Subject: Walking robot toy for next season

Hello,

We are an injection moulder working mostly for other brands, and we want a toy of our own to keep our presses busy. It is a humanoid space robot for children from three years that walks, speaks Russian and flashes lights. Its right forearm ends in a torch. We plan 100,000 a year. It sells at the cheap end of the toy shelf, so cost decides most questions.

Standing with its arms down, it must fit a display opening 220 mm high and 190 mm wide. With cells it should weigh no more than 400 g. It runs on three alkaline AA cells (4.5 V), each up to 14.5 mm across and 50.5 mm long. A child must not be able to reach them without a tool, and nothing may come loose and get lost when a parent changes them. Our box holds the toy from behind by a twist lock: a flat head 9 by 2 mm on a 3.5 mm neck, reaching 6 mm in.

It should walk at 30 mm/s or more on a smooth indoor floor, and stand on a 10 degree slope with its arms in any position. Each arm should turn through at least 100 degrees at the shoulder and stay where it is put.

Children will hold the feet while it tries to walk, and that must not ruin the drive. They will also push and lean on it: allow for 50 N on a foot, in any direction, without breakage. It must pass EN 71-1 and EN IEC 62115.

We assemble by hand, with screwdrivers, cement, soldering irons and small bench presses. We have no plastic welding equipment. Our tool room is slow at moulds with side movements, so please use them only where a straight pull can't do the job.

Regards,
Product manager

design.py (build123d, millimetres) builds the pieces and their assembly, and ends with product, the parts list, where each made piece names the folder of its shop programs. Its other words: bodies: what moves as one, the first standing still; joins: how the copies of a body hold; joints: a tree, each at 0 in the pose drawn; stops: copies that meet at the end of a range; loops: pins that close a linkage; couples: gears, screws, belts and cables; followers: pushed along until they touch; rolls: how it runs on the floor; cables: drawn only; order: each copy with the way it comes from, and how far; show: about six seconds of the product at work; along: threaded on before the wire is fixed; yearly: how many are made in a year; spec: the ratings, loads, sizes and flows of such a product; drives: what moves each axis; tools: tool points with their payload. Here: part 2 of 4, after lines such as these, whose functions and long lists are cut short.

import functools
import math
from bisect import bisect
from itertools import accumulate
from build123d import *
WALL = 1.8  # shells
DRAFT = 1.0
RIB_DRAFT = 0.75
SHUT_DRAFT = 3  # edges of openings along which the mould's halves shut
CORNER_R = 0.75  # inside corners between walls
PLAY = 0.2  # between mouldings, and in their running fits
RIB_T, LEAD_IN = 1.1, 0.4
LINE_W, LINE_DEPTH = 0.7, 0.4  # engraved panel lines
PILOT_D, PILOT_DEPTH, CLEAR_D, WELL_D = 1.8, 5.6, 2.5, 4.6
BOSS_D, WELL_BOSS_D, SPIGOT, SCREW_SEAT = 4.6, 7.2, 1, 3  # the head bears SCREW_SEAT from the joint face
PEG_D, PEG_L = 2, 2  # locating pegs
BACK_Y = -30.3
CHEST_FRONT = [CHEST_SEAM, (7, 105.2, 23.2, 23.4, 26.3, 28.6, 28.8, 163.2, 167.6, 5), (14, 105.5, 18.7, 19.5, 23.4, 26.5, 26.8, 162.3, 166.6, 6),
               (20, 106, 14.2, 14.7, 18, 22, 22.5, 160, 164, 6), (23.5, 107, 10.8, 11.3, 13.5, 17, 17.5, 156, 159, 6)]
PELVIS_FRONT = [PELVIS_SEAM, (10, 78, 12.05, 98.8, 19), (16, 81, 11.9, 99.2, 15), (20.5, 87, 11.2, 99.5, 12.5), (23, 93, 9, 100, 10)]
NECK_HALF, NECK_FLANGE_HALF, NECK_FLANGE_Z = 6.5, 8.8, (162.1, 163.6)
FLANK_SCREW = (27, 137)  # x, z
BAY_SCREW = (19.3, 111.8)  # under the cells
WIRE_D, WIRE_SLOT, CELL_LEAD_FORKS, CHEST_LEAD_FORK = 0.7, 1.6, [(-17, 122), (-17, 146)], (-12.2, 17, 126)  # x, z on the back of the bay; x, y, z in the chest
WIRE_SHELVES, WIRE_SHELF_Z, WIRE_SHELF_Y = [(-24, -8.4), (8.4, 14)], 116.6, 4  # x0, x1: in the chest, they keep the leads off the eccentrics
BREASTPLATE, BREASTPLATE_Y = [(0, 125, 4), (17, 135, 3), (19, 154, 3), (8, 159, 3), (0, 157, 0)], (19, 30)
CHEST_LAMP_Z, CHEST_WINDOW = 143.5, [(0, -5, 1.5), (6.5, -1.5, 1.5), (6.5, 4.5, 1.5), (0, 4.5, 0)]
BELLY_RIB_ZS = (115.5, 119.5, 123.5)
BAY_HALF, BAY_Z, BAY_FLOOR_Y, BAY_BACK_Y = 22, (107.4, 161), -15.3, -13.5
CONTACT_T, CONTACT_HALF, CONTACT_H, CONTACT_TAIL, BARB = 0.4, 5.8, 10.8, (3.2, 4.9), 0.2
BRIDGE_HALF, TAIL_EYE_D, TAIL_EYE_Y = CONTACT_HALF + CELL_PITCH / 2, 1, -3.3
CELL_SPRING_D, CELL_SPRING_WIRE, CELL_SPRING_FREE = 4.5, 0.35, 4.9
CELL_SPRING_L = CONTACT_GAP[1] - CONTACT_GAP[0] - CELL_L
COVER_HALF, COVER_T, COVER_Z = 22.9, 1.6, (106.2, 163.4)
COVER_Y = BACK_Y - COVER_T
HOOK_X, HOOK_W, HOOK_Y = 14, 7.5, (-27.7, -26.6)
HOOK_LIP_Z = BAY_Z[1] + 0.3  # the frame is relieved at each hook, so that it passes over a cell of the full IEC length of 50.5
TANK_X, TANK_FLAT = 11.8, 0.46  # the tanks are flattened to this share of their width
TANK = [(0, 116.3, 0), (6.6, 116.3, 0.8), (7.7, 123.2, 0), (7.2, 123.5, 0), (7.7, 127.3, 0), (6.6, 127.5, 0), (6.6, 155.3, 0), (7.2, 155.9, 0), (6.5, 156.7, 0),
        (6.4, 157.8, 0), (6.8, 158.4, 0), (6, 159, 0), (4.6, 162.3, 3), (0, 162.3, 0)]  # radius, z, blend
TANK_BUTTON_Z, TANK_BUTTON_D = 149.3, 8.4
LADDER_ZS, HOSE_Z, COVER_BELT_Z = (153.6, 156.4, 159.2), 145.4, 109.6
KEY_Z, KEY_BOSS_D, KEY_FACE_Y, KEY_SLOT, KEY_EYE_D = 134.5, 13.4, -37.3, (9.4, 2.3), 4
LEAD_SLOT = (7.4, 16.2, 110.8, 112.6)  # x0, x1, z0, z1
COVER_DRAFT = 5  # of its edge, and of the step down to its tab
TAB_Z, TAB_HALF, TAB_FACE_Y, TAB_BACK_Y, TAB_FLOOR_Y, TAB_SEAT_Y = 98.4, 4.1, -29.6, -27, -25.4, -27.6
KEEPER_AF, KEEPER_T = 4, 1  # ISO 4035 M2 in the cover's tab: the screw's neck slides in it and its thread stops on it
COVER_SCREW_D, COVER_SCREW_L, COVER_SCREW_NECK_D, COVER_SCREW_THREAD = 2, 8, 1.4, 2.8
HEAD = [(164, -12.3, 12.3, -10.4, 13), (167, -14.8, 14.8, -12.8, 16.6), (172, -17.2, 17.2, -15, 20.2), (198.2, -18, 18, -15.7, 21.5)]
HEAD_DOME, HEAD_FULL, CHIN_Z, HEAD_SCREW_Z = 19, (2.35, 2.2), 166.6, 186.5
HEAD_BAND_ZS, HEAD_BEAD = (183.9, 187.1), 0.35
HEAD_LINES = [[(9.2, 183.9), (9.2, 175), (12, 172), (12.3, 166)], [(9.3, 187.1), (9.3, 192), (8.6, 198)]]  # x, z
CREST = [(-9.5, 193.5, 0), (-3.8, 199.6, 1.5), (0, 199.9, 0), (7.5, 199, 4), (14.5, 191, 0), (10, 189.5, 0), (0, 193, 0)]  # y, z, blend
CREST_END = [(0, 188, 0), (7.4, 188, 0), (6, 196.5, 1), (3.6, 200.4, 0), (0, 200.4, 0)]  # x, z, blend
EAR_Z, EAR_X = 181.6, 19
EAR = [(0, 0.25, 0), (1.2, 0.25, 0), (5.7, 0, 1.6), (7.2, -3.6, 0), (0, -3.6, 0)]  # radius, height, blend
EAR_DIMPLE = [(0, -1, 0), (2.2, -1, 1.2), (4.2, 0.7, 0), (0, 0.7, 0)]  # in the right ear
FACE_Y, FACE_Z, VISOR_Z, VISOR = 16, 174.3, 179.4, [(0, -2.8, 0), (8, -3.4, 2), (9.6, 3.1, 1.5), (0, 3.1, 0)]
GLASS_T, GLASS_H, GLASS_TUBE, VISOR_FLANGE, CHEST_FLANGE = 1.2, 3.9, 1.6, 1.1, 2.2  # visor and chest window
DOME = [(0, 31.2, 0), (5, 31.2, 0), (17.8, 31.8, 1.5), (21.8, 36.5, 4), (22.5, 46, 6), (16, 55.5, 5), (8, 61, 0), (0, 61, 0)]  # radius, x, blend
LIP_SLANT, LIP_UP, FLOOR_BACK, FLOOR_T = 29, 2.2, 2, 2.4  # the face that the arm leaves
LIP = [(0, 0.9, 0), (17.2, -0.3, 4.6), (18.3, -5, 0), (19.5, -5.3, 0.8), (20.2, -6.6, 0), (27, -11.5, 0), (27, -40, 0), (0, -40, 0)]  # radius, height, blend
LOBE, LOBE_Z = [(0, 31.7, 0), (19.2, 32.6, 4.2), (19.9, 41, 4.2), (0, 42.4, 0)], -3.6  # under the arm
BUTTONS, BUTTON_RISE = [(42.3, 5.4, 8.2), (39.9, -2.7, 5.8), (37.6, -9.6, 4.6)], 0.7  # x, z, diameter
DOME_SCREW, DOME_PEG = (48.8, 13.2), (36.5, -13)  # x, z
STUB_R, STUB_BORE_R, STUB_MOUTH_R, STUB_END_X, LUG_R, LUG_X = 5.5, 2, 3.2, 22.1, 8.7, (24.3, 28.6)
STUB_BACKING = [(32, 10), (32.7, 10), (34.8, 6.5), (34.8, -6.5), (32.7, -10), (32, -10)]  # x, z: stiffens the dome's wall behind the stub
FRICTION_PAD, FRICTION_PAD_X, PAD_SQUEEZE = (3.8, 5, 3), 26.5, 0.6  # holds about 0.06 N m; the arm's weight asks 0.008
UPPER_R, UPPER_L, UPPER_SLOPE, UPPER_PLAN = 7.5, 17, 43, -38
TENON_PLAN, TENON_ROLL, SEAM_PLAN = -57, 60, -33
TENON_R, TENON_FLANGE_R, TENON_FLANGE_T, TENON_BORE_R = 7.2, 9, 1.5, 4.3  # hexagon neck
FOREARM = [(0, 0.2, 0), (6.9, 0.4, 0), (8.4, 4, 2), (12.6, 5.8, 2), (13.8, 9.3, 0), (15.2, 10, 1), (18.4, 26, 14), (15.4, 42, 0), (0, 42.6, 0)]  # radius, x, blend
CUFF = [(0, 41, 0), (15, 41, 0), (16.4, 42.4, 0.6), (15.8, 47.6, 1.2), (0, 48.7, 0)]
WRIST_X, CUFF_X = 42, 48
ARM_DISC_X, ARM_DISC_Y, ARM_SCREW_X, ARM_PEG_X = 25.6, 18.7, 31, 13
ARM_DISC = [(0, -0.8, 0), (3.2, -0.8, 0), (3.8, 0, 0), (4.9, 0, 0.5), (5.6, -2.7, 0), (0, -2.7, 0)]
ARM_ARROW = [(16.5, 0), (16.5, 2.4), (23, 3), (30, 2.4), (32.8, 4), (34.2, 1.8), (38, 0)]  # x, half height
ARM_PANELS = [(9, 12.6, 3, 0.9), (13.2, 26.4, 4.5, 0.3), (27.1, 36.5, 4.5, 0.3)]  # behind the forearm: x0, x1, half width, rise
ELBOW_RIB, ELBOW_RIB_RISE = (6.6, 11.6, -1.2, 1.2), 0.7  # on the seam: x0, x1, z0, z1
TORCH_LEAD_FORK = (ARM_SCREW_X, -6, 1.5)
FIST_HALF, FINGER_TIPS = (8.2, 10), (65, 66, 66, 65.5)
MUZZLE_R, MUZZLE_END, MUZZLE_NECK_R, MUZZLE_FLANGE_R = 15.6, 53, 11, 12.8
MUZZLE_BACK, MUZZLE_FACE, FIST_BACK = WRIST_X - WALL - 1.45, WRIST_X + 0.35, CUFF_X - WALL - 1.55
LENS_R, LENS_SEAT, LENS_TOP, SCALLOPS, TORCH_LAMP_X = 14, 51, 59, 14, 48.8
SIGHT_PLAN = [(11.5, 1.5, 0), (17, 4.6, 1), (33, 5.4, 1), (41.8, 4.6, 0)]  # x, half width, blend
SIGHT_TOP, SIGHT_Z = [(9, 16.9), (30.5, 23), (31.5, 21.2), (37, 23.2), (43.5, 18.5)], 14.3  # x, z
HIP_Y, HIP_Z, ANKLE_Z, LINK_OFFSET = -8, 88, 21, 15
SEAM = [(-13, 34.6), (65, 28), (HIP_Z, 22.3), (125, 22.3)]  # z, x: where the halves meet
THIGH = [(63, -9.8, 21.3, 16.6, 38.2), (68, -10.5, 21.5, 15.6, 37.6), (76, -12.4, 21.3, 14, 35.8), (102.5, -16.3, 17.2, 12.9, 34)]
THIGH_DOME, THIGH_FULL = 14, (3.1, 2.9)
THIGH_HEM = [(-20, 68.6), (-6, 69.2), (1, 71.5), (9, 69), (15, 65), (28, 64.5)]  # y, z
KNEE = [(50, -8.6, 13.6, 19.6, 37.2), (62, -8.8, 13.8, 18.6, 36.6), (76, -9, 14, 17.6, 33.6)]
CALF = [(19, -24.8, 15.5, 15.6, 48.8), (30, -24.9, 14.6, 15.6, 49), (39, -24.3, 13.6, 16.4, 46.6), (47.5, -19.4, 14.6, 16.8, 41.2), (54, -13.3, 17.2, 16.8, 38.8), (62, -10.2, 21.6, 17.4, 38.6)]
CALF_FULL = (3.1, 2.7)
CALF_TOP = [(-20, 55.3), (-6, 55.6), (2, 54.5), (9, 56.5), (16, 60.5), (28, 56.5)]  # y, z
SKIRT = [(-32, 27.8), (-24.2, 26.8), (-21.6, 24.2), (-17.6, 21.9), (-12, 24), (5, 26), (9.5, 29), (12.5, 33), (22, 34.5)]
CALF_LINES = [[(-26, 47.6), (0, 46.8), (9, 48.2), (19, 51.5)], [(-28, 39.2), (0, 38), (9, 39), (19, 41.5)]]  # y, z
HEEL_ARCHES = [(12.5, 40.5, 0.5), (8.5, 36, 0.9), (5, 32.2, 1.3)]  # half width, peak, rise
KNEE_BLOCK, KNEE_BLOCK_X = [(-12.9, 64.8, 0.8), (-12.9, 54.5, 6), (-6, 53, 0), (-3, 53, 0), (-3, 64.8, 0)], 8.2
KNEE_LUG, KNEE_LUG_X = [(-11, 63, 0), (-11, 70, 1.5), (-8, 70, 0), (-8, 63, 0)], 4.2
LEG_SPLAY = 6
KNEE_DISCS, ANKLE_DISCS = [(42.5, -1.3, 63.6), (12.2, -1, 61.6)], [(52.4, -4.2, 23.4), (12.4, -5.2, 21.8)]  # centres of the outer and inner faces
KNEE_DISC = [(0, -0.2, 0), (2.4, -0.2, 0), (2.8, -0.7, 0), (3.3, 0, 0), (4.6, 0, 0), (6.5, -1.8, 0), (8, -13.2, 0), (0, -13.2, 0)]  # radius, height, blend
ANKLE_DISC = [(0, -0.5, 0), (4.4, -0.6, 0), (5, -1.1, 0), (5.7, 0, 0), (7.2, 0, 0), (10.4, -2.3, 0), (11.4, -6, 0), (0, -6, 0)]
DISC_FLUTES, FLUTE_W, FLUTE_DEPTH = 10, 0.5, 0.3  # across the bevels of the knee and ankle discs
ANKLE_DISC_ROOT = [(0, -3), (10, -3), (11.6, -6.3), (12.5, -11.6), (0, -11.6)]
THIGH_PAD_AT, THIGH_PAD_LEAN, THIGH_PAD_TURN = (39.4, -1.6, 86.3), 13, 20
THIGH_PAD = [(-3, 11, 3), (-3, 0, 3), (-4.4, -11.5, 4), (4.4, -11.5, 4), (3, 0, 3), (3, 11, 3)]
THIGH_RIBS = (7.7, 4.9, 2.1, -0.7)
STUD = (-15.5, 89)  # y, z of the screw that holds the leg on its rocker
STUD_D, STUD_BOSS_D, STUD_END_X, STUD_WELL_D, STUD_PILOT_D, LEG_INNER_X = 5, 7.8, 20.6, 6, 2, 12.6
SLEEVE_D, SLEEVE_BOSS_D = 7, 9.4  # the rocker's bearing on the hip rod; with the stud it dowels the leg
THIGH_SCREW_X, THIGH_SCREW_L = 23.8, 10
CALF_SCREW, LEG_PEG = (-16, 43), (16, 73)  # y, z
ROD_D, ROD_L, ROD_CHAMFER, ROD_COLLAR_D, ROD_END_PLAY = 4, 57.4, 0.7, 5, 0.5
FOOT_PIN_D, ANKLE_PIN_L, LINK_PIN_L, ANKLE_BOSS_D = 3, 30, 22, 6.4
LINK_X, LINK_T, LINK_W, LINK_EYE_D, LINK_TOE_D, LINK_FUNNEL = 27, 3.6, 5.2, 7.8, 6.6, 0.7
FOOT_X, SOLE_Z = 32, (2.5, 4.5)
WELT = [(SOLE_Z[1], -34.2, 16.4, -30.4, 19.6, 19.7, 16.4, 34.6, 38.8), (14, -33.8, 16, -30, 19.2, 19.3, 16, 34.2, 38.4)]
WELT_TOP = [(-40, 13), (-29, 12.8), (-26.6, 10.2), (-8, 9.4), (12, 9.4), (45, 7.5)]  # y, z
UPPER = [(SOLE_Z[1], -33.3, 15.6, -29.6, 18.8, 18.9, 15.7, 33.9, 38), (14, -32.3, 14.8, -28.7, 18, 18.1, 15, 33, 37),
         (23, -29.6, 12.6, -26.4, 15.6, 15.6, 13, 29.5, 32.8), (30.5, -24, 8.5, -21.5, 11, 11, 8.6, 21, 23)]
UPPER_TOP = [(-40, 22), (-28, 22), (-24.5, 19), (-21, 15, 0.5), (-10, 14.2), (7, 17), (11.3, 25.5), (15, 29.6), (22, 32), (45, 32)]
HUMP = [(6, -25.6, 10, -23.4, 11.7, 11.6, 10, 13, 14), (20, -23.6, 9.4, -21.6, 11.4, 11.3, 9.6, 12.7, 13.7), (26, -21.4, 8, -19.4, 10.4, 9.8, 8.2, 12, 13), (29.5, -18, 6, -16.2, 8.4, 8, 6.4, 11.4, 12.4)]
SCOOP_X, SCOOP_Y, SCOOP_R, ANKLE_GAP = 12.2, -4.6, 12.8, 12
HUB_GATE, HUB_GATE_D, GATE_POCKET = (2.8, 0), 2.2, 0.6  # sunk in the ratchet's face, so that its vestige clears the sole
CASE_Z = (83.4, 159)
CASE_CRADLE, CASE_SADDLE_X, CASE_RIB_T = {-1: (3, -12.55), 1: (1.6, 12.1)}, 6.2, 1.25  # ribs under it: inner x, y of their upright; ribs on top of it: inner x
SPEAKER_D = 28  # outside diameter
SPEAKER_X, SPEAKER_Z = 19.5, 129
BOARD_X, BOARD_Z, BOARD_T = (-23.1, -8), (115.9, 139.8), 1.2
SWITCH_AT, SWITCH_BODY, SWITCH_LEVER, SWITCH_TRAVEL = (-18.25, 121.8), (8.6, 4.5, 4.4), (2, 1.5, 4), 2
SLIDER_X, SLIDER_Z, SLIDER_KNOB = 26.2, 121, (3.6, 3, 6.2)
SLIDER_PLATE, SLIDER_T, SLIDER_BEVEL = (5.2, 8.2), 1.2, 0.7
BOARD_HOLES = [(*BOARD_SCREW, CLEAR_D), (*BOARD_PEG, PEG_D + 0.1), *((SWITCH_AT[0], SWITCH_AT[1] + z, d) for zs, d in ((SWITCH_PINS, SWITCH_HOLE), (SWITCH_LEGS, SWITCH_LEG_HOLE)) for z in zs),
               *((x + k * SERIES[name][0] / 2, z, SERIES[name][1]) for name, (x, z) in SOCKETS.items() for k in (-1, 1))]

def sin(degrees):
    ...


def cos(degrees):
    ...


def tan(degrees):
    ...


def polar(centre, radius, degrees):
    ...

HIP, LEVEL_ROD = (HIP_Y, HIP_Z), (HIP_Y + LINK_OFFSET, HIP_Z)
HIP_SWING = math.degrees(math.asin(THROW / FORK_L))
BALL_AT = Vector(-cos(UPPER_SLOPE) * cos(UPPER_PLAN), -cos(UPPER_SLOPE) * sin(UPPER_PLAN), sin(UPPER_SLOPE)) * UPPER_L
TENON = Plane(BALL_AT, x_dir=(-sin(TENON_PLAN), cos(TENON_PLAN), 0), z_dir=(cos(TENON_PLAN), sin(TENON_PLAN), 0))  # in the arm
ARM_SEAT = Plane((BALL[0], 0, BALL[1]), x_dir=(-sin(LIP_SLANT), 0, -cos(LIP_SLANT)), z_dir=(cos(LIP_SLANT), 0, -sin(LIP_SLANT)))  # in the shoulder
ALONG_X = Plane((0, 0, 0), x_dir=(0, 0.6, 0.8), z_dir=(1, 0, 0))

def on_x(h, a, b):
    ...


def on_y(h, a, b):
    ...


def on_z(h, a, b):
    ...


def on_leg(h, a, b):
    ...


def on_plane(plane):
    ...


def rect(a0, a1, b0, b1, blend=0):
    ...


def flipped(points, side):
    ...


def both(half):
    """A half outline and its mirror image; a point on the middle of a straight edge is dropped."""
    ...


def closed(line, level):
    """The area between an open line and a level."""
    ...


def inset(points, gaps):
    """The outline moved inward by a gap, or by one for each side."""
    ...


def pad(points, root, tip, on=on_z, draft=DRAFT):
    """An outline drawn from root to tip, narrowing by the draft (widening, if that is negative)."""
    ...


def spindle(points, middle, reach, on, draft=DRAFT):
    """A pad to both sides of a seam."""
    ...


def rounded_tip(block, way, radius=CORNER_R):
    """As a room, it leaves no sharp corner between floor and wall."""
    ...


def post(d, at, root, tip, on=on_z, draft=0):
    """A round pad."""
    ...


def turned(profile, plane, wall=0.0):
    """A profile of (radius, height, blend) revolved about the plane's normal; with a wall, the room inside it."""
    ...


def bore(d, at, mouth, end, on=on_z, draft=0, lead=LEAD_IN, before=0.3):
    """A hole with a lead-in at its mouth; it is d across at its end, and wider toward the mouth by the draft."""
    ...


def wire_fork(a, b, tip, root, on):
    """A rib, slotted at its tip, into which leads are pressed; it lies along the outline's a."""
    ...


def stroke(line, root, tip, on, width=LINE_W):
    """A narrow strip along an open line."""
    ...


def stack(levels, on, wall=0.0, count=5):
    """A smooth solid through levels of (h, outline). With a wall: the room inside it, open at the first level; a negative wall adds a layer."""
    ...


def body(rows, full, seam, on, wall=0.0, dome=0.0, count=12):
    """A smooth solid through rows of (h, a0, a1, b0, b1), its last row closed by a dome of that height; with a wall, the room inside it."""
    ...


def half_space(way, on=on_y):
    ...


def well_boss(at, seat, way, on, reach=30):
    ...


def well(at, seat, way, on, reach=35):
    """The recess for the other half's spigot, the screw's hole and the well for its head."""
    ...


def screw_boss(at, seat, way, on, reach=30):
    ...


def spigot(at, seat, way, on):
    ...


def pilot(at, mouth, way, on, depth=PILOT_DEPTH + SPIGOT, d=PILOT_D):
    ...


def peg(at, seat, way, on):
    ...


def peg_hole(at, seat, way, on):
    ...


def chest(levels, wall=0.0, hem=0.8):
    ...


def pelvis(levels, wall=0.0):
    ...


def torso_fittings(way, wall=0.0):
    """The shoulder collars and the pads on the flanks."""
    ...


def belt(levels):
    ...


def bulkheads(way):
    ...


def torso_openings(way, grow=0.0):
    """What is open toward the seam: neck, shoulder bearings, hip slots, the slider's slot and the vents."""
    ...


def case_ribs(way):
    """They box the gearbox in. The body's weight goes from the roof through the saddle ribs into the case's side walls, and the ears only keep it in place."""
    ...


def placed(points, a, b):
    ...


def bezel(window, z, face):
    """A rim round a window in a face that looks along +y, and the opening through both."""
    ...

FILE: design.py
@functools.cache
def make_torso_front():
    screws = [(side * x, z) for x, z in (FLANK_SCREW, BAY_SCREW) for side in (1, -1)]
    with BuildPart() as room:
        add([rounded_tip(chest(CHEST_FRONT, WALL, 2 * WALL), (0, 1, 0), WALL / 2), pelvis(PELVIS_FRONT, WALL), *torso_fittings(1, WALL), pad(inset(both(BREASTPLATE), 2.1), BREASTPLATE_Y[0], BREASTPLATE_Y[1] - WALL, on_y, 25)])
        keeper, (x, y, z) = pad(rect(SPEAKER_X - 2.5, SPEAKER_X + 4, SPEAKER_Z - 0.6, SPEAKER_Z + 0.6), SPEAKER_D / 2 + 0.1, 26, on_y, -RIB_DRAFT), CHEST_LEAD_FORK
        shelves = [pad(rect(*span, WIRE_SHELF_Z, WIRE_SHELF_Z + RIB_T), WIRE_SHELF_Y, 26, on_y, -0.5) for span in WIRE_SHELVES]
        add([*bulkheads(1), *case_ribs(1), *shelves, keeper, wire_fork(x, z, y - 1.5, 26, on_y), *(screw_boss(at, 0, 1, on_y, 20) for at in screws)], mode=Mode.SUBTRACT)
    rim, window = bezel(CHEST_WINDOW, CHEST_LAMP_Z, BREASTPLATE_Y[1])
    tongue = rect(CASE_CRADLE[1][0] + 0.05, CASE_CRADLE[1][0] + CASE_RIB_T - 0.05, 79.5, CASE_Z[0] - 0.4)  # two enter between the rear half's ribs and tie the pelvis
    with BuildPart() as shell:
        add([chest(CHEST_FRONT), pelvis(PELVIS_FRONT)])
        add(belt(CHEST_FRONT))
        add([*torso_fittings(1), pad(both(BREASTPLATE), *BREASTPLATE_Y, on_y, 25), pad(rect(-6, 6, 105.5, 112.5, 1.5), 22.5, 25.4, on_y, 5),
             *(pad(rect(-8.5, 8.5, z - 1.5, z + 1.5, 1), 22.8, 24.4, on_y, 10) for z in BELLY_RIB_ZS)])
        add(rim)
        add(half_space(1), mode=Mode.INTERSECT)
        add(room.part, mode=Mode.SUBTRACT)
        add([*torso_openings(1), window], mode=Mode.SUBTRACT)
        add([*(spigot(at, 0, 1, on_y) for at in screws), *(pad(flipped(tongue, side), 0.5, -PEG_L, on_y) for side in (1, -1))])
        add([pilot(at, -SPIGOT, 1, on_y) for at in screws], mode=Mode.SUBTRACT)
    return shell.part


def tank(x, profile):
    round_tank = turned(profile, Plane.XY)
    return Pos(x, COVER_Y + 0.5, 0) * round_tank.transform_geometry(Matrix([[1, 0, 0, 0], [0, TANK_FLAT, 0, 0], [0, 0, 1, 0]]))


def hook(x):
    half = HOOK_W / 2
    return [(BACK_Y - 0.5, HOOK_LIP_Z - 1.35), (HOOK_Y[1], HOOK_LIP_Z - 1.3), (HOOK_Y[1], BAY_Z[1] + 1.5), (HOOK_Y[0], BAY_Z[1] + 1.4), (HOOK_Y[0], HOOK_LIP_Z - 0.3), (BACK_Y - 0.5, HOOK_LIP_Z - 0.25)], x - half, x + half


def tab_outline():
    return both([(0, TAB_Z - TAB_HALF, 0), (TAB_HALF, TAB_Z - TAB_HALF, 4), (TAB_HALF, TAB_Z + TAB_HALF, 0), (0, TAB_Z + TAB_HALF, 0)])


@functools.cache
def make_battery_cover():
    edge = both([(0, COVER_Z[0], 0), (COVER_HALF, COVER_Z[0], 0.6), (COVER_HALF, COVER_Z[1] - 0.4, 6), (0, COVER_Z[1] + 0.6, 12)])
    with BuildPart() as relief:
        for x in (TANK_X, -TANK_X):
            add(tank(x, TANK))
            add(post(TANK_BUTTON_D, (x, TANK_BUTTON_Z), COVER_Y, COVER_Y - 3.1, on_y, 4))
            add(pad([(COVER_Y + 0.3, 112.3), (-36.8, 112.8), (-35.6, 127), (COVER_Y + 0.3, 127.2)], x - 1.3, x + 1.3, on_x, 0)
                & pad([(x - 1.25, 111), (x + 1.25, 111), (x + 0.8, 128), (x - 0.8, 128)], COVER_Y + 1, -38, on_y, 2))  # middle fin
            for side in (1, -1):
                fin = [(6, 126.5), (8.8, 125.3), (10, 114.5), (9.2, 112.8), (6, 118.5)]
                add(pad([(x + side * a, z) for a, z in fin], COVER_Y + 0.3, COVER_Y - 1.3, on_y, 5))
        add([pad(rect(-6.5, 6.5, z - 0.8, z + 0.8), COVER_Y + 0.3, COVER_Y - 0.8, on_y, 10) for z in LADDER_ZS])
        add(pad(rect(0.3 - COVER_HALF, COVER_HALF - 0.3, COVER_Z[0] + 0.3, COVER_BELT_Z, 0.5), COVER_Y + 0.3, COVER_Y - 0.5, on_y, 10))  # the belt runs on across the cover
        ribbed = [(3.3 - 0.35 * (k % 2), -6.6 + 0.6 * k) for k in range(23)]
        add(turned([(0, -6.6), *ribbed, (0, 6.6)], Plane((0, COVER_Y + 1.3, HOSE_Z), x_dir=(0, 1, 0), z_dir=(1, 0, 0))))
        add(turned([(0, 0), (KEY_BOSS_D / 2 + 0.2, 0), (KEY_BOSS_D / 2, COVER_Y + 0.3 - KEY_FACE_Y, 0.6), (0, COVER_Y + 0.3 - KEY_FACE_Y)], Plane((0, COVER_Y + 0.3, KEY_Z), z_dir=(0, -1, 0))))
        add(pad(rect(-30, 30, 100, 170), COVER_Y + 0.2, 0, on_y, 0), mode=Mode.SUBTRACT)
    with BuildPart() as cover:
        add([pad(edge, BACK_Y, COVER_Y, on_y, COVER_DRAFT), relief.part])
        add([pad(rect(x - 2.3, x + 2.3, COVER_Z[1] - 1, 170), BACK_Y + 1, COVER_Y - 0.1, on_y, 0) for x in (HOOK_X, -HOOK_X)], mode=Mode.SUBTRACT)
        add([pad(rect(x - 4.4, x + 4.4, 119, 158.5, 4), BACK_Y + 0.5, COVER_Y - 0.5, on_y, 30) for x in (TANK_X, -TANK_X)], mode=Mode.SUBTRACT)  # coring
        add(post(KEY_BOSS_D - 2.8, (0, KEY_Z), BACK_Y + 0.5, KEY_FACE_Y + COVER_T, on_y, DRAFT), mode=Mode.SUBTRACT)
        with BuildSketch(Plane.XZ.offset(-BACK_Y - 1)):
            with Locations((0, KEY_Z)):  # takes the twist lock of the box
                Rectangle(*KEY_SLOT)
                Circle(KEY_EYE_D / 2)
            with Locations(((LEAD_SLOT[0] + LEAD_SLOT[1]) / 2, (LEAD_SLOT[2] + LEAD_SLOT[3]) / 2)):
                Rectangle(LEAD_SLOT[1] - LEAD_SLOT[0], LEAD_SLOT[3] - LEAD_SLOT[2] - 0.4)
        extrude(amount=10, mode=Mode.SUBTRACT)
        add([pad(*hook(x), on_x, 0) for x in (HOOK_X, -HOOK_X)])
        strap = [*((y, COVER_Z[0] - (y - BACK_Y) * tan(COVER_DRAFT)) for y in (BACK_Y - 0.5, -28.4)), (-28.4, TAB_Z + 3), (TAB_BACK_Y, TAB_Z + 3), (TAB_BACK_Y, BAY_Z[0] - 0.1), (BACK_Y - 0.5, BAY_Z[0] - 0.05)]
        add([pad(strap, 0.2 - TAB_HALF, TAB_HALF - 0.2, on_x, 0), pad(tab_outline(), TAB_BACK_Y, TAB_FACE_Y, on_y), post(7, (0, TAB_Z), -27.5, TAB_FLOOR_Y, on_y)])
        add([post(4.4, (0, TAB_Z), TAB_SEAT_Y, TAB_FACE_Y - 1, on_y), post(COVER_SCREW_D + PLAY, (0, TAB_Z), TAB_FLOOR_Y + 1, TAB_FACE_Y, on_y),
             pad(placed(hexagon((KEEPER_AF - 0.05) / 2 / cos(30)), 0, TAB_Z), TAB_FLOOR_Y - KEEPER_T, TAB_FLOOR_Y + 1, on_y, 0)], mode=Mode.SUBTRACT)
    return cover.part


def lamp_glass(window, flange):
    """A tinted cap that stands through a window; its flange lies on z = 0 and a tube on its back holds a 3 mm lamp."""
    with BuildPart() as glass:
        add([pad(inset(window, -flange), 0, -GLASS_T), pad(inset(window, 0.1), -0.5, GLASS_H, draft=4)])
        add(pad(inset(window, GLASS_T), -GLASS_T - 0.1, GLASS_H - GLASS_T, draft=4), mode=Mode.SUBTRACT)
        add(post(5, (0, 0), GLASS_H - 0.5, -GLASS_TUBE, draft=DRAFT))
        add(post(3.08, (0, 0), -GLASS_TUBE - 1, GLASS_H - GLASS_T), mode=Mode.SUBTRACT)
    return glass.part


def make_chest_window():
    return lamp_glass(both(CHEST_WINDOW), CHEST_FLANGE)


def make_visor():
    return lamp_glass(both(VISOR), VISOR_FLANGE)


def make_slider():
    """Its plate lies on z = 0 inside the flank, the knob points to +z, and it slides along y."""
    lever_top, rise = SLIDER_X + SWITCH_AT[0] - SWITCH_BODY[1] / 2 - SWITCH_LEVER[2], SWITCH_AT[1] - SLIDER_Z
    with BuildPart() as slider:
        with BuildSketch():
            RectangleRounded(*SLIDER_PLATE, 1.2)
        extrude(amount=-SLIDER_T)
        with BuildSketch(Plane.YZ):  # the bevel clears the flank, which curves in below the slot
            with Locations((-SLIDER_PLATE[1] / 2, 0)):
                Polygon((0, 0), (0, -SLIDER_BEVEL), (SLIDER_BEVEL, 0), align=None)
        extrude(amount=SLIDER_PLATE[0] / 2, both=True, mode=Mode.SUBTRACT)
        with BuildSketch():
            RectangleRounded(*SLIDER_KNOB[:2], 0.5)
        extrude(amount=SLIDER_KNOB[2], taper=DRAFT)
        with BuildSketch(Plane.XY.offset(SLIDER_KNOB[2])):  # grip flutes
            with GridLocations(SLIDER_KNOB[0], SLIDER_KNOB[1] / 3, 2, 2):
                Rectangle(0.7, 0.4)
        extrude(amount=-SLIDER_KNOB[2] / 2, mode=Mode.SUBTRACT)
        with BuildSketch(Plane.XY.offset(-SLIDER_T)):  # socket for the switch's lever
            with Locations((0, rise)):
                RectangleRounded(3.8, 4.3, 0.5)
        extrude(amount=SLIDER_T - lever_top - 2.9, taper=RIB_DRAFT)
        with Locations((0, rise, -lever_top)):
            Box(SWITCH_LEVER[1] + 0.1, SWITCH_LEVER[0] + 0.1, 4, align=(Align.CENTER, Align.CENTER, Align.MAX), mode=Mode.SUBTRACT)
    return slider.part


def make_friction_pad():
    with BuildPart() as rubber:
        with BuildSketch():
            Rectangle(*FRICTION_PAD[:2])
        extrude(amount=FRICTION_PAD[2])
    return rubber.part


def contact_outline(half, tail):
    """A plate whose lower edge lies on y = 0, on the floor of the bay; a barb on each side bites into its groove, and its tail passes through the floor."""
    width, length = CONTACT_TAIL
    edge = [(half, 0, 0.3), (half, 0.7, 0), (half + BARB, 1.8, 0), (half, 1.9, 0), (half, CONTACT_H, 0.5)]
    if tail:
        edge = [(width / 2, -length, 1), (width / 2, 0, 0.3), *edge]
    return [*edge, *flipped(edge, -1)[::-1]]


def contact(half, tail):
    with BuildPart() as plate:
        with BuildSketch():
            corners = contact_outline(half, tail)
            Polygon(*(p[:2] for p in corners), align=None)
            for x, y, radius in corners:
                if radius:
                    fillet(vertices().sort_by_distance((x, y))[0], radius)
            if tail:
                with Locations((0, TAIL_EYE_Y)):
                    Circle(TAIL_EYE_D / 2, mode=Mode.SUBTRACT)
        extrude(amount=CONTACT_T)
    return plate.part


def make_bridge_contact():
    return contact(BRIDGE_HALF, False)


def make_end_contact():
    return contact(CONTACT_HALF, True)


def coil(outer, wire, length):
    with BuildPart() as spring:
        with BuildSketch():
            Circle(outer / 2)
            Circle(outer / 2 - wire, mode=Mode.SUBTRACT)
        extrude(amount=length)
    return spring.part


def make_cell_spring():
    return coil(CELL_SPRING_D, CELL_SPRING_WIRE, CELL_SPRING_L)


def on_board(x, z):
    """The board's x runs along the product's -x and its y along z, from the switch."""
    return SWITCH_AT[0] - x, z - SWITCH_AT[1]


def make_sound_board():
    with BuildPart() as board:
        with BuildSketch():
            with Locations(on_board(sum(BOARD_X) / 2, sum(BOARD_Z) / 2)):
                Rectangle(BOARD_X[1] - BOARD_X[0], BOARD_Z[1] - BOARD_Z[0])
            for x, z, d in BOARD_HOLES:
                with Locations(on_board(x, z)):
                    Circle(d / 2, mode=Mode.SUBTRACT)
        extrude(amount=BOARD_T)
    return board.part


# ---------------------------------------------------------------- Head, in the product's frame

def skull(wall=0.0):
    return body(HEAD, HEAD_FULL, lambda z: 0, on_z, wall, HEAD_DOME, 16)


def ear_plane(side):
    return Plane((side * EAR_X, 0, EAR_Z), x_dir=(0, 0.6, 0.8), z_dir=(side, 0, 0))


def neck_passage(grow=0.0):
    half = NECK_HALF - WALL + grow
    return spindle(rect(-half, half, NECK_FLANGE_Z[0] - 2, CHIN_Z + 4), 0, half, on_y, SHUT_DRAFT)


@functools.cache
def head_shapes():
    """The whole head and the room in it."""
    with BuildPart() as lines:
        add([pad(rect(-25, 25, z - LINE_W / 2, z + LINE_W / 2), -25, -3, on_y, 0) for z in HEAD_BAND_ZS])
        add([stroke(flipped(line, side), -25, -1.5, on_y) for line in HEAD_LINES for side in (1, -1)])
        add([pad(rect(x - 0.5, x + 0.5, CHIN_Z + 2, FACE_Z - 1.2), 8, 25, on_y, 0) for x in (-5, -2.5, 0, 2.5, 5)])  # mouth
        add(skull(LINE_DEPTH), mode=Mode.SUBTRACT)
    with BuildPart() as head:
        add([skull(), skull(-HEAD_BEAD) & pad(rect(-25, 25, HEAD_BAND_ZS[0] + 0.8, HEAD_BAND_ZS[1] - 0.8), -25, -3, on_y, 0)])
        add(lines.part, mode=Mode.SUBTRACT)
        add([*(turned(EAR, ear_plane(side)) for side in (1, -1)), pad(CREST, -9, 9, on_x, 0) & spindle(both(CREST_END), 0, 17, on_y)])
        add(turned(EAR_DIMPLE, ear_plane(1)), mode=Mode.SUBTRACT)
        add([spindle(rect(-25, 25, 155, CHIN_Z), 0, 25, on_y, -DRAFT), pad(rect(-25, 25, FACE_Z, 205), FACE_Y, 25, on_y, -10)], mode=Mode.SUBTRACT)
        neck = [(NECK_FLANGE_HALF, NECK_FLANGE_Z[0]), (NECK_FLANGE_HALF, NECK_FLANGE_Z[1]), (NECK_HALF, NECK_FLANGE_Z[1]), (NECK_HALF, CHIN_Z + 1.2)]
        add(spindle(both(neck), 0, NECK_HALF, on_y, RIB_DRAFT))
    with BuildPart() as room:
        add([skull(WALL), *(turned([(0, -2.5), (1, -2.5), (3.6, -2.7), (5.4, -5), (0, -5)], ear_plane(side)) for side in (1, -1))])
        add([spindle(rect(-25, 25, 155, CHIN_Z + WALL + 0.3), 0, 25, on_y, -DRAFT), pad(rect(-25, 25, FACE_Z - WALL, 205), FACE_Y - WALL, 25, on_y, -10)], mode=Mode.SUBTRACT)
        add(neck_passage())
    return head.part, room.part


@functools.cache
def make_head_rear():
    head, room = head_shapes()
    with BuildPart() as shell:
        add(head & half_space(-1))
        add(room - well_boss((0, HEAD_SCREW_Z), 0, -1, on_y), mode=Mode.SUBTRACT)
        add(well((0, HEAD_SCREW_Z), 0, -1, on_y), mode=Mode.SUBTRACT)
    return shell.part


@functools.cache
def make_head_front():
    (head, room), (rim, window) = head_shapes(), bezel(VISOR, VISOR_Z, FACE_Y)
    with BuildPart() as shell:
        add([head & half_space(1), rim])
        add(room - screw_boss((0, HEAD_SCREW_Z), 0, 1, on_y), mode=Mode.SUBTRACT)
        add(spigot((0, HEAD_SCREW_Z), 0, 1, on_y))
        add([pilot((0, HEAD_SCREW_Z), -SPIGOT, 1, on_y), window], mode=Mode.SUBTRACT)
    return shell.part


# ---------------------------------------------------------------- Right shoulder shells, from the shoulder axis

def hexagon(radius):
    return [polar((0, 0), radius, 60 * k) for k in range(6)]


def shoulder_openings(grow=0.0):
    """The hexagon that keys the arm, and the stub's bore, through which the torch's leads run; its bell mouth keeps it off them and off the motor's tag."""
    return [pad(hexagon(TENON_R + 0.1 + grow), -FLOOR_BACK - FLOOR_T - 1, 2, on_plane(ARM_SEAT), 0),
            bore(2 * (STUB_BORE_R + grow), (0, 0), STUB_END_X + 0.3, 37, on_x, lead=STUB_MOUTH_R - STUB_BORE_R, before=2)]


@functools.cache
def shoulder_shapes():
    lip = Plane(ARM_SEAT.from_local_coords((-LIP_UP, 0, -FLOOR_BACK - LIP[0][1] - 0.05)), x_dir=(0, 1, 0), z_dir=ARM_SEAT.z_dir)
    with BuildPart() as dome:
        add([turned(DOME, ALONG_X) & turned(LIP, lip), Pos(0, 0, LOBE_Z) * turned(LOBE, ALONG_X)])
        raised = turned(DOME, ALONG_X, -BUTTON_RISE)
        buttons = [raised & post(d + 1.6, (x, z), -15, -25, on_y, 7) for x, z, d in BUTTONS]
        add([*buttons, *(button.mirror(Plane.XZ) for button in buttons)])
        add(turned([(0, STUB_END_X - 0.1), (STUB_R, STUB_END_X + 0.1), (STUB_R, 32.5), (0, 32.5)], ALONG_X))  # the stub that the torso holds
        x0, x1 = LUG_X  # a quarter ring keeps it in and ends its turn
        add(turned([(0, x0 - 0.2), (LUG_R, x0 + 0.1), (LUG_R, x1 - 0.1), (0, x1 + 0.2)], ALONG_X) & pad(rect(0, 12, -12, 0), x0 - 1, x1 + 1, on_x, 0))
    with BuildPart() as room:
        floor = LIP[0][1] - FLOOR_T
        add(turned(DOME, ALONG_X, WALL) & turned([(0, floor + 0.55), (15.2, floor - 0.5, 3), (16.7, -6.6, 0), (25, -12.6, 0), (25, -40), (0, -40)], lip))
        add(Pos(0, 0, LOBE_Z) * turned(LOBE, ALONG_X, WALL) & spindle([(30, -9), (37.5, -9), (41.5, -21), (41.5, -30), (30, -30)], 0, 25, on_y, 2))
        add(spindle(STUB_BACKING, 0, 25, on_y, -DRAFT), mode=Mode.SUBTRACT)
    return dome.part, room.part


def shoulder_half(way):
    dome, room = shoulder_shapes()
    bosses = [well_boss(DOME_SCREW, 0, way, on_y) if way < 0 else screw_boss(DOME_SCREW, 0, way, on_y), post(4.2, DOME_PEG, -way, way * 25, on_y, -RIB_DRAFT)]
    with BuildPart() as shell:
        add(dome & half_space(way))
        add(room.cut(*bosses), mode=Mode.SUBTRACT)
        add(shoulder_openings(), mode=Mode.SUBTRACT)
        if way < 0:
            add([*well(DOME_SCREW, 0, way, on_y), peg_hole(DOME_PEG, 0, way, on_y)], mode=Mode.SUBTRACT)
        else:
            add([spigot(DOME_SCREW, 0, way, on_y), peg(DOME_PEG, 0, way, on_y)])
            add(pilot(DOME_SCREW, -SPIGOT, way, on_y), mode=Mode.SUBTRACT)
    return shell.part


def mirrored(part, plane=Plane.YZ):
    with BuildPart() as other:
        add(part)
        mirror(about=plane, mode=Mode.REPLACE)
    return other.part


@functools.cache
def make_right_shoulder_rear():
    return shoulder_half(-1)


@functools.cache
def make_right_shoulder_front():
    return shoulder_half(1)


def make_left_shoulder_rear():
    return mirrored(make_right_shoulder_rear())


def make_left_shoulder_front():
    return mirrored(make_right_shoulder_front())


# ---------------------------------------------------------------- Arms, from the elbow; the right arm's outer side is -y

ARM_DISC_PLANE = Plane((ARM_DISC_X, -ARM_DISC_Y, 0), x_dir=(0.6, 0, 0.8), z_dir=(0, -1, 0))


def upper_arm(wall=0.0):
    """A round-ended tube from the elbow to the face of the shoulder."""
    r = UPPER_R - wall
    with BuildPart() as tube:
        with BuildSketch(Plane((0, 0, 0), x_dir=BALL_AT, z_dir=BALL_AT.cross(Vector(0, 0, 1)))):
            with Locations((UPPER_L / 2, 0)):
                SlotCenterToCenter(UPPER_L, 2 * r)
            Rectangle(99, 20, align=(Align.CENTER, Align.MIN), mode=Mode.INTERSECT)
        revolve(axis=Axis((0, 0, 0), BALL_AT))
        add(post(40, (0, 0), wall - FLOOR_BACK, -20, on_plane(TENON)), mode=Mode.SUBTRACT)
    return tube.part


def arm_side(way):
    """All that lies on one side of the arm's seam, which climbs from the forearm along the upper arm."""
    along = Vector(cos(SEAM_PLAN), sin(SEAM_PLAN), 0)
    seam = [(-80, BALL_AT.Z), (BALL_AT.dot(along), BALL_AT.Z), (0, 0), (100, 0)]
    return pad(closed(seam, way * 60), -90, 90, lambda h, a, b: along * a + Vector(-along.Y * h, along.X * h, b), 0)


def tenon_bore(grow=0.0):
    return post(2 * (TENON_BORE_R + grow), (0, 0), 0.5, -FLOOR_BACK - FLOOR_T - 4, on_plane(TENON))


def wrist_opening(torch, grow=0.0):
    if torch:
        return post(2 * (MUZZLE_NECK_R + 0.1 + grow), (0, 0), WRIST_X - 4, WRIST_X + 2, on_x)
    y, z = (half + 0.15 + grow for half in FIST_HALF)
    return pad(both([(0, -z, 0), (y - 0.1, -z, 3), (y - 0.1 + z * tan(SHUT_DRAFT), 0, 0), (y - 0.1, z, 3), (0, z, 0)]), CUFF_X - 3, CUFF_X + 2, on_x, 0)


def sight_plan():
    return [*((x, -half, blend) for x, half, blend in SIGHT_PLAN), *SIGHT_PLAN[::-1]]

@functools.cache
def arm_shapes(torch):
    back = -FLOOR_BACK - FLOOR_T - 0.25
    with BuildPart() as arm:
        add([turned(FOREARM, ALONG_X), upper_arm()])
        if not torch:
            add(turned(CUFF, ALONG_X))
        arrow = [*((x, -z) for x, z in ARM_ARROW[1:]), *ARM_ARROW[-2:0:-1]]
        add(pad(arrow, -12, -22, on_y, 0) & turned(FOREARM, ALONG_X, -0.8))
        add([pad(rect(x0, x1, -half, half), -8, -22) & turned(FOREARM, ALONG_X, -rise) for x0, x1, half, rise in ARM_PANELS])
        add(pad(rect(*ELBOW_RIB), -8, -22, on_y, 0) & turned(FOREARM, ALONG_X, -ELBOW_RIB_RISE))
        add(turned(ARM_DISC, ARM_DISC_PLANE))
        add(turned([(0, 1), (3.8, 1), *ARM_DISC[2::-1]], ARM_DISC_PLANE), mode=Mode.SUBTRACT)
        add([pad(hexagon(TENON_R), -FLOOR_BACK + 0.3, back - 0.3, on_plane(TENON), 0),  # held in the shoulder shells
             turned([(0, back + 0.1), (TENON_FLANGE_R, back - 0.05, 0.3), (TENON_FLANGE_R, back - TENON_FLANGE_T + 0.1, 0.3), (0, back - TENON_FLANGE_T - 0.2)], TENON.rotated((0, 0, 0)))])
        if torch:
            add([pad(inset(sight_plan(), -0.15), SIGHT_Z, 22, draft=-DRAFT), pad(rect(38, 44, -4.8, 4.8), SIGHT_Z, 22, draft=-DRAFT)], mode=Mode.SUBTRACT)
    with BuildPart() as room:
        add([turned(FOREARM, ALONG_X, WALL), upper_arm(WALL), post(8, (0, 0), 2, 8, on_x)])
        if torch:
            add(pad(inset(sight_plan(), -WALL), SIGHT_Z - WALL - 0.35, 22, draft=-DRAFT), mode=Mode.SUBTRACT)
        else:
            flange = CUFF_X - WALL - 1.7
            add(turned([(0, WRIST_X - 3), (12.6, WRIST_X - 3), (12.6, flange - 1.8), (7, flange - 1.4), (7, flange - 0.35), (13.6, flange + 0.1), (13.6, CUFF_X - WALL - 0.1), (0, CUFF_X - WALL + 0.8)], ALONG_X))
        add([tenon_bore(), wrist_opening(torch)])
    return arm.part, room.part


def arm_half(way, torch):
    arm, room = arm_shapes(torch)
    screw, pin = (ARM_SCREW_X, 0), (ARM_PEG_X, 6)
    bosses = [well_boss(screw, 0, way, on_z) if way < 0 else screw_boss(screw, 0, way, on_z), post(4.2, pin, -way, way * 25, on_z, -RIB_DRAFT)]
    with BuildPart() as shell:
        add(arm & arm_side(way))
        add(room.cut(*bosses), mode=Mode.SUBTRACT)
        if torch and way < 0:  # anchors the leads before the lamp's legs
            x, y, tip = TORCH_LEAD_FORK
            add(wire_fork(y, x, tip, -20, lambda h, a, b: Vector(b, a, h)) & turned(FOREARM, ALONG_X, WALL / 2))
        if way < 0:
            add([*well(screw, 0, way, on_z), peg_hole(pin, 0, way, on_z)], mode=Mode.SUBTRACT)
        else:
            add([spigot(screw, 0, way, on_z), peg(pin, 0, way, on_z)])
            add(pilot(screw, -SPIGOT, way, on_z), mode=Mode.SUBTRACT)
    return shell.part


def make_right_arm_rear():
    return arm_half(-1, True)


def make_right_arm_front():
    return arm_half(1, True)


def make_left_arm_rear():
    return mirrored(arm_half(-1, False), Plane.XZ)


def make_left_arm_front():
    return mirrored(arm_half(1, False), Plane.XZ)


def make_fist():
    y, z = FIST_HALF
    flange, knuckles, pitch = FIST_BACK, min(FINGER_TIPS) - 1.2, (2 * z - 1.2) / len(FINGER_TIPS)
    with BuildPart() as fist:
        add([pad(rect(-y - 1.5, y + 1.5, -z - 1.2, z + 1.2, 5), flange, flange + 1.3, on_x), pad(rect(-y, y, -z, z, 3), flange + 1, CUFF_X + 5, on_x),
             pad(rect(0.7 - y, y - 0.7, 0.7 - z, z - 0.7, 2.5), CUFF_X + 4, knuckles, on_x)])
        for k, tip in enumerate(FINGER_TIPS):
            finger = placed(rect(0.2 - y, y - 0.2, 0.1 - pitch / 2, pitch / 2 - 0.1, 1.8), 0, (k - 1.5) * (pitch + 0.2))
            add(stack([(CUFF_X + 4.5, finger), (tip - 3, inset(finger, 0.25)), (tip, inset(finger, [1.1, 2.5, 1.1, 2.5]))], on_x))
        add(pad(rect(2.2 - y, y - 2.2, 2.2 - z, z - 2.2, 2), flange - 1, knuckles - 0.6, on_x), mode=Mode.SUBTRACT)
    return fist.part


def make_muzzle():
    back, face = MUZZLE_BACK, MUZZLE_FACE
    with BuildPart() as muzzle:
        with BuildSketch():
            with BuildLine():
                Polyline((back, MUZZLE_NECK_R - 1.7), (back, MUZZLE_FLANGE_R), (back + 1.4, MUZZLE_FLANGE_R), (back + 1.45, MUZZLE_NECK_R), (face - 0.1, MUZZLE_NECK_R), (face, MUZZLE_R),
                         (MUZZLE_END - 0.5, MUZZLE_R - 0.25), (MUZZLE_END, MUZZLE_R - 0.7), (MUZZLE_END, LENS_R + 0.15), (LENS_SEAT, LENS_R + 0.12), (LENS_SEAT, LENS_R - 0.7),
                         (face + 1.7, LENS_R - 0.85), (face + 1.7, MUZZLE_NECK_R - 1.6), close=True)
            make_face()
        revolve(axis=Axis.X)
        add([pad(flipped(rect(MUZZLE_R - 0.45, MUZZLE_R + 1, -0.25, 0.25), side), face + 0.6, MUZZLE_END + 1, on_x, 0) for side in (1, -1)], mode=Mode.SUBTRACT)  # the arm's seam runs on
        add(pad(rect(-9, 9, SIGHT_Z - WALL - 0.45, 20), back - 1, back + 1.6, on_x, 0), mode=Mode.SUBTRACT)  # a flat keys it in the arm
        add(post(3, (0, 1.5 - LENS_R - GATE_POCKET), LENS_SEAT, MUZZLE_END + 1, on_x, -DRAFT), mode=Mode.SUBTRACT)  # room for the lens's gate
    return muzzle.part


def make_torch_lens():
    rim = MUZZLE_END + 3.4
    corner = (rim - 0.3, LENS_R - 2.2)
    with BuildPart() as lens:
        with BuildSketch():
            with BuildLine():
                Polyline((LENS_TOP - 1.4, 0), (LENS_TOP, 0))
                ThreePointArc((LENS_TOP, 0), (LENS_TOP - 0.4, LENS_R / 2 - 0.6), (rim + 1, LENS_R - 1.3))
                Polyline((rim + 1, LENS_R - 1.3), (rim, LENS_R - 0.3), (MUZZLE_END, LENS_R), (LENS_SEAT, LENS_R), (LENS_SEAT, LENS_R - 1.7), corner, (LENS_TOP - 1.4, 4), (LENS_TOP - 1.4, 0))
            make_face()
            fillet(vertices().sort_by_distance(corner)[0], 2 * CORNER_R)
        revolve(axis=Axis.X)
        add([post(4, polar((0, 0), LENS_R + 1.45, 360 * k / SCALLOPS), MUZZLE_END + 0.8, LENS_TOP + 1, on_x, -20) for k in range(SCALLOPS)], mode=Mode.SUBTRACT)
        add(post(7.6, (0, 0), LENS_TOP - 1, TORCH_LAMP_X + 1, on_x, DRAFT))  # holds the lamp
        add(post(5.22, (0, 0), TORCH_LAMP_X, LENS_TOP - 1.4, on_x, RIB_DRAFT), mode=Mode.SUBTRACT)
    return lens.part


def make_sight():
    with BuildPart() as sight:
        add(pad(sight_plan(), SIGHT_Z, 24, draft=5) & pad(closed(SIGHT_TOP, 10), -8, 8, on_y, 0))
        add([pad(rect(x - 0.8, x + 0.8, -4.5, 4.5), 15.5, 18.7 + 0.22 * (x - 19), draft=3) for x in (19, 22, 25, 28)])  # ribs
        add(pad(rect(18, 39, -3, 3, 1), SIGHT_Z - 1, 23, draft=5) & pad(closed(placed(SIGHT_TOP, 0, -1.9), 10), -8, 8, on_y, 0), mode=Mode.SUBTRACT)
    return sight.part


# ---------------------------------------------------------------- Right leg, standing straight, in the product's frame

def seam_x(z):
    k = min(bisect(SEAM, (z, 0)), len(SEAM) - 1)
    (z0, x0), (z1, x1) = SEAM[k - 1], SEAM[k]
    return x0 + (x1 - x0) * (z - z0) / (z1 - z0)


def leg_side(way):
    """All that lies on the outer (1) or inner (-1) side of the leg's seam."""
    return pad(closed(SEAM, 30 + way * 50), -70, 70, lambda h, a, b: Vector(b, h, a), 0)


def calf(wall=0.0):
    return body(CALF, CALF_FULL, seam_x, on_leg, wall)


def trim(line, level, shift=0.0, draft=DRAFT):
    """Cuts the leg off along a line seen from the side, with draft from the seam."""
    return spindle(closed(placed(line, 0, shift), level), seam_x(line[len(line) // 2][1]), 26, on_x, -draft)


def disc_plane(centre):
    side = 1 if centre[0] > FOOT_X else -1
    return Plane(centre, x_dir=(0, 1, 0), z_dir=(side * cos(LEG_SPLAY), 0, side * sin(LEG_SPLAY)))


def fluted(profile, bevel, centre):
    """A disc with fine grooves across the bevel that begins at that point of its profile."""
    plane, (r0, h0, _), (r1, h1, _) = disc_plane(centre), profile[bevel], profile[bevel + 1]
    groove = pad([(r0 + 0.1, h0 + 0.5), (r0 + 0.3, h0 - FLUTE_DEPTH - 0.1), (r1 + 0.5, h1 - FLUTE_DEPTH - 0.4), (r1 + 0.5, h0 + 0.5)], -FLUTE_W / 2, FLUTE_W / 2, on_y, 0)
    return turned(profile, plane).cut(*(plane.location * Rot(0, 0, 360 * (k + 0.25) / DISC_FLUTES) * groove for k in range(DISC_FLUTES)))


THIGH_PAD_PLANE = Plane(THIGH_PAD_AT, x_dir=(-sin(THIGH_PAD_LEAN) * sin(THIGH_PAD_TURN), cos(THIGH_PAD_TURN), cos(THIGH_PAD_LEAN) * sin(THIGH_PAD_TURN)), z_dir=(cos(THIGH_PAD_LEAN), 0, sin(THIGH_PAD_LEAN)))


@functools.cache
def leg_shapes():
    """The whole leg and the room in it."""
    on_pad = on_plane(THIGH_PAD_PLANE)
    with BuildPart() as shin:
        add(calf())
        for half, peak, rise in HEEL_ARCHES:
            arch = placed([(-half - 1.5, 15, 0), (half + 1.5, 15, 0), (half - 1, peak - 6, 7), (0, peak, 7), (1 - half, peak - 6, 7)], seam_x(peak), -1.5)
            add(calf(-rise) & pad(arch, -12, -30, on_y, 0))
        add(Compound([stroke(line, 5, 60, on_x) for line in CALF_LINES]) - calf(LINE_DEPTH), mode=Mode.SUBTRACT)
        add([turned(ANKLE_DISC_ROOT, disc_plane(at)) for at in ANKLE_DISCS])
        add([trim(CALF_TOP, 70), trim(SKIRT, 5, draft=SHUT_DRAFT)], mode=Mode.SUBTRACT)
    with BuildPart() as leg:
        add([shin.part, body(THIGH, THIGH_FULL, seam_x, on_leg, 0, THIGH_DOME, 16) - trim(THIGH_HEM, 55), body(KNEE, (3, 3), seam_x, on_leg, count=5)])
        add([spindle(KNEE_BLOCK, seam_x(60), KNEE_BLOCK_X, on_x), spindle(KNEE_LUG, seam_x(66), KNEE_LUG_X, on_x)])
        add([*(fluted(KNEE_DISC, 4, at) for at in KNEE_DISCS), *(fluted(ANKLE_DISC, 4, at) for at in ANKLE_DISCS)])
        add([turned([(0, 1), (5.7, 1), *ANKLE_DISC[3::-1]], disc_plane(at)) for at in ANKLE_DISCS], mode=Mode.SUBTRACT)
        add(pad(THIGH_PAD, 0, -10, on_pad, -20))
        add([pad(rect(-2.2, 2.2, v - 0.9, v + 0.9, 0.6), -0.5, 0.45, on_pad, 20) for v in THIGH_RIBS] + [turned([(0, 0.3), (1.2, 0.3), (1.7, 0.05), (2.1, 0.5), (2.7, 0.5), (3.3, -0.5), (0, -0.5)], Plane(on_pad(0, 0, -6.8), z_dir=THIGH_PAD_PLANE.z_dir))])
        add([post(STUD_BOSS_D, STUD, seam_x(HIP_Z) + 1.8, LEG_INNER_X, on_x, DRAFT), post(SLEEVE_BOSS_D + 0.8, HIP, 20, LEG_INNER_X, on_x, 2)])
    with BuildPart() as room:
        add([calf(WALL) - trim(CALF_TOP, 70, -WALL), body(THIGH, THIGH_FULL, seam_x, on_leg, WALL, THIGH_DOME, 16) - trim(THIGH_HEM, 55, WALL), body(KNEE, (3, 3), seam_x, on_leg, WALL, count=5)])
        add([spindle(inset(KNEE_BLOCK, WALL), seam_x(60), KNEE_BLOCK_X - WALL, on_x), pad(inset(THIGH_PAD, 1.4), -WALL, -10.5, on_pad, -20)])
        add([turned([(0, -2.4), (3.2, -2.4), (4.9, -13.6), (0, -13.6)], disc_plane(at)) for at in KNEE_DISCS])
        add([turned([(0, -2.7), (7.4, -2.7), (9.8, -7.8), (0, -7.8)], disc_plane(at)) for at in ANKLE_DISCS])
    return leg.part, room.part


def level_rod_slot(grow=0.0):
    """The link's eye stands through it, in sight and guided, when the leg goes on its rods."""
    y, z = LEVEL_ROD
    half = LINK_EYE_D / 2 + 0.1 + grow
    swing = half + LINK_OFFSET * sin(HIP_SWING)
    return pad(inset(rect(y - half - 0.15, y + half, z - swing, z + swing, 3), 0.05), 18, 10, on_x, -SHUT_DRAFT)


def leg_half(way):
    leg, room = leg_shapes()
    seam, ankle, screw_seat, peg_seat = seam_x(HIP_Z), (HIP_Y, ANKLE_Z), seam_x(CALF_SCREW[1]), seam_x(LEG_PEG[1])
    rod_end, ankle_face, pin_end = ROD_L / 2 + ROD_END_PLAY, FOOT_X + way * ANKLE_GAP, FOOT_X + way * (ANKLE_PIN_L / 2 + 0.1)
    bosses = [post(ROD_D + 3.2 if way > 0 else SLEEVE_BOSS_D, HIP, seam + way * 0.2, seam + way * 16, on_x, -RIB_DRAFT), post(ANKLE_BOSS_D, ankle, ankle_face, FOOT_X + way * 20, on_x, -DRAFT),
              post(4.2, LEG_PEG, peg_seat - way * 2, peg_seat + way * 20, on_x, -RIB_DRAFT), post(STUD_BOSS_D + 0.4 * way + 0.2, STUD, seam - way, seam + way * 14, on_x, -RIB_DRAFT),
              screw_boss(CALF_SCREW, screw_seat, way, on_x) if way > 0 else well_boss(CALF_SCREW, screw_seat, way, on_x)]
    if way > 0:  # a web ties the hip's boss to the stud's, and a rib keeps the link on its rod
        bosses += [pad(rect(STUD[0], HIP_Y, HIP_Z - 2, HIP_Z + 2.6), seam + 0.4, 38, on_x, -RIB_DRAFT), pad(placed(rect(-RIB_T / 2, RIB_T / 2, -5, 5), *LEVEL_ROD), rod_end, 38, on_x, -RIB_DRAFT)]
    with BuildPart() as shell:
        add(leg & leg_side(way))
        add(room.cut(*bosses), mode=Mode.SUBTRACT)
        add(post(ANKLE_BOSS_D, ankle, ankle_face, pin_end, on_x, -DRAFT))  # the ankle pin's boss stands out of the disc's back, up to the foot
        add([bore(FOOT_PIN_D + 0.05, ankle, ankle_face, pin_end, on_x), post(CLEAR_D, STUD, 15, 30, on_x)], mode=Mode.SUBTRACT)
        if way > 0:
            add([spigot(CALF_SCREW, screw_seat, way, on_x), peg(LEG_PEG, peg_seat, way, on_x)])
            y, z = STUD
            scoop = pad(rect(y - 8, y + STUD_WELL_D / 2, z - STUD_WELL_D / 2, z + STUD_WELL_D / 2, 2.8), THIGH_SCREW_X, 45, on_x, -2)
            add([pilot(CALF_SCREW, screw_seat - SPIGOT, way, on_x), scoop, bore(ROD_D + PLAY + 0.1, HIP, seam + 0.2, rod_end, on_x, 0.5)], mode=Mode.SUBTRACT)
        else:
            sockets = [bore(d, at, LEG_INNER_X, STUD_END_X, on_x, RIB_DRAFT, 0.3) for d, at in ((STUD_D + 0.05, STUD), (SLEEVE_D - 0.1, HIP))]
            add([*well(CALF_SCREW, screw_seat, way, on_x, 18), peg_hole(LEG_PEG, peg_seat, way, on_x), *sockets, bore(ROD_D + 0.6, HIP, STUD_END_X, seam, on_x), level_rod_slot()], mode=Mode.SUBTRACT)
    return shell.part


@functools.cache
def make_right_leg_outer():
    return leg_half(1)


@functools.cache
def make_right_leg_inner():
    return leg_half(-1)


def make_left_leg_outer():
    return mirrored(make_right_leg_outer())


def make_left_leg_inner():
    return mirrored(make_right_leg_inner())


LINK_BEND = [(LINK_X, 10), (LINK_X, -8), (FOOT_X, ANKLE_Z - HIP_Z + 14), (FOOT_X, ANKLE_Z - HIP_Z - 10)]  # x, z of the link's middle


def make_levelling_link():
    """Keeps the sole level. Its upper eye lies on the x axis and reaches to the leg's inner face as a funnel for the rod. 50 N on the toe puts 150 N in it; it buckles at 270."""
    drop = ANKLE_Z - HIP_Z
    with BuildPart() as link:
        with BuildSketch(Plane.YZ):
            with Locations((0, drop / 2)):
                Rectangle(LINK_W, -drop)
            Circle(LINK_EYE_D / 2)
            with Locations((0, drop)):
                Circle(LINK_TOE_D / 2)
        extrude(amount=50)
        add(stroke(LINK_BEND, -10, 10, on_y, LINK_T), mode=Mode.INTERSECT)
        add(post(LINK_EYE_D - 0.2, (0, 0), LINK_X, LEG_INNER_X + 0.1, on_x, 0.5))
        add([post(ROD_D + PLAY, (0, 0), 0, 50, on_x), bore(ROD_D + PLAY + 0.04, (0, 0), LEG_INNER_X + 0.1, LINK_X - LINK_T / 2, on_x, DRAFT, LINK_FUNNEL),
             bore(FOOT_PIN_D + PLAY, (0, drop), FOOT_X - LINK_T / 2, 40, on_x)], mode=Mode.SUBTRACT)
    return link.part


# ---------------------------------------------------------------- Foot, about its own middle on the floor

def footprint(level, ball_y=13):
    z, heel, heel_x, heel_y, arch, ball, toe_x, toe_y, toe = level
    return z, both([(0, heel, 7), (heel_x, heel_y, 10), (arch, -10, 9), (ball, ball_y, 9), (toe_x, toe_y, 10), (0, toe, 7)])


def foot_shape(wall=0.0):
    with BuildPart() as shape:
        add(stack([footprint(level) for level in UPPER], on_z, wall) & pad(inset(closed(UPPER_TOP, -5), wall), -30, 30, on_x, 0))
        if not wall:
            add(stack([footprint(level) for level in WELT], on_z, count=2) & pad(closed(WELT_TOP, 0), -30, 30, on_x, 0))
        r, y = SCOOP_R + wall, SCOOP_Y
        scoop = [(y - r - 0.6, 34), (y - r, ANKLE_Z + 1 - r, r - 1.5), (y + r, ANKLE_Z + 1 - r, r - 1.5), (y + r + 0.6, 34)]
        for side in (1, -1):  # room for the ankle discs
            hollow = pad(scoop, side * 8, side * 25, on_x, 0) & pad(flipped([(SCOOP_X - wall, 0), (30, 0), (30, 40), (SCOOP_X - wall - 0.7, 40)], side), -30, 30, on_y, 0)
            add(rounded_tip(hollow.solid(), (-side, 0, 0), WALL / 2 + wall), mode=Mode.SUBTRACT)
            if wall:  # where the hollow meets the side wall inside
                fillet([edge for edge in shape.edges(Select.NEW) if min(side * (edge @ end).X for end in (0, 1)) > SCOOP_X + 2], WALL / 2)
        hump = stack([footprint(level, 4) for level in HUMP], on_z, wall)
        add(rounded_tip(hump, (0, 0, 1), WALL / 2) if wall else hump)
    return shape.part


def link_slot(grow=0.0):
    y = HIP_Y + LINK_OFFSET
    return pad(rect(-LINK_T / 2 - 0.25 - grow, LINK_T / 2 + 0.25 + grow, y - 4.2 - grow, y + 4.2 + grow), ANKLE_Z + 4, 35, draft=-RIB_DRAFT)
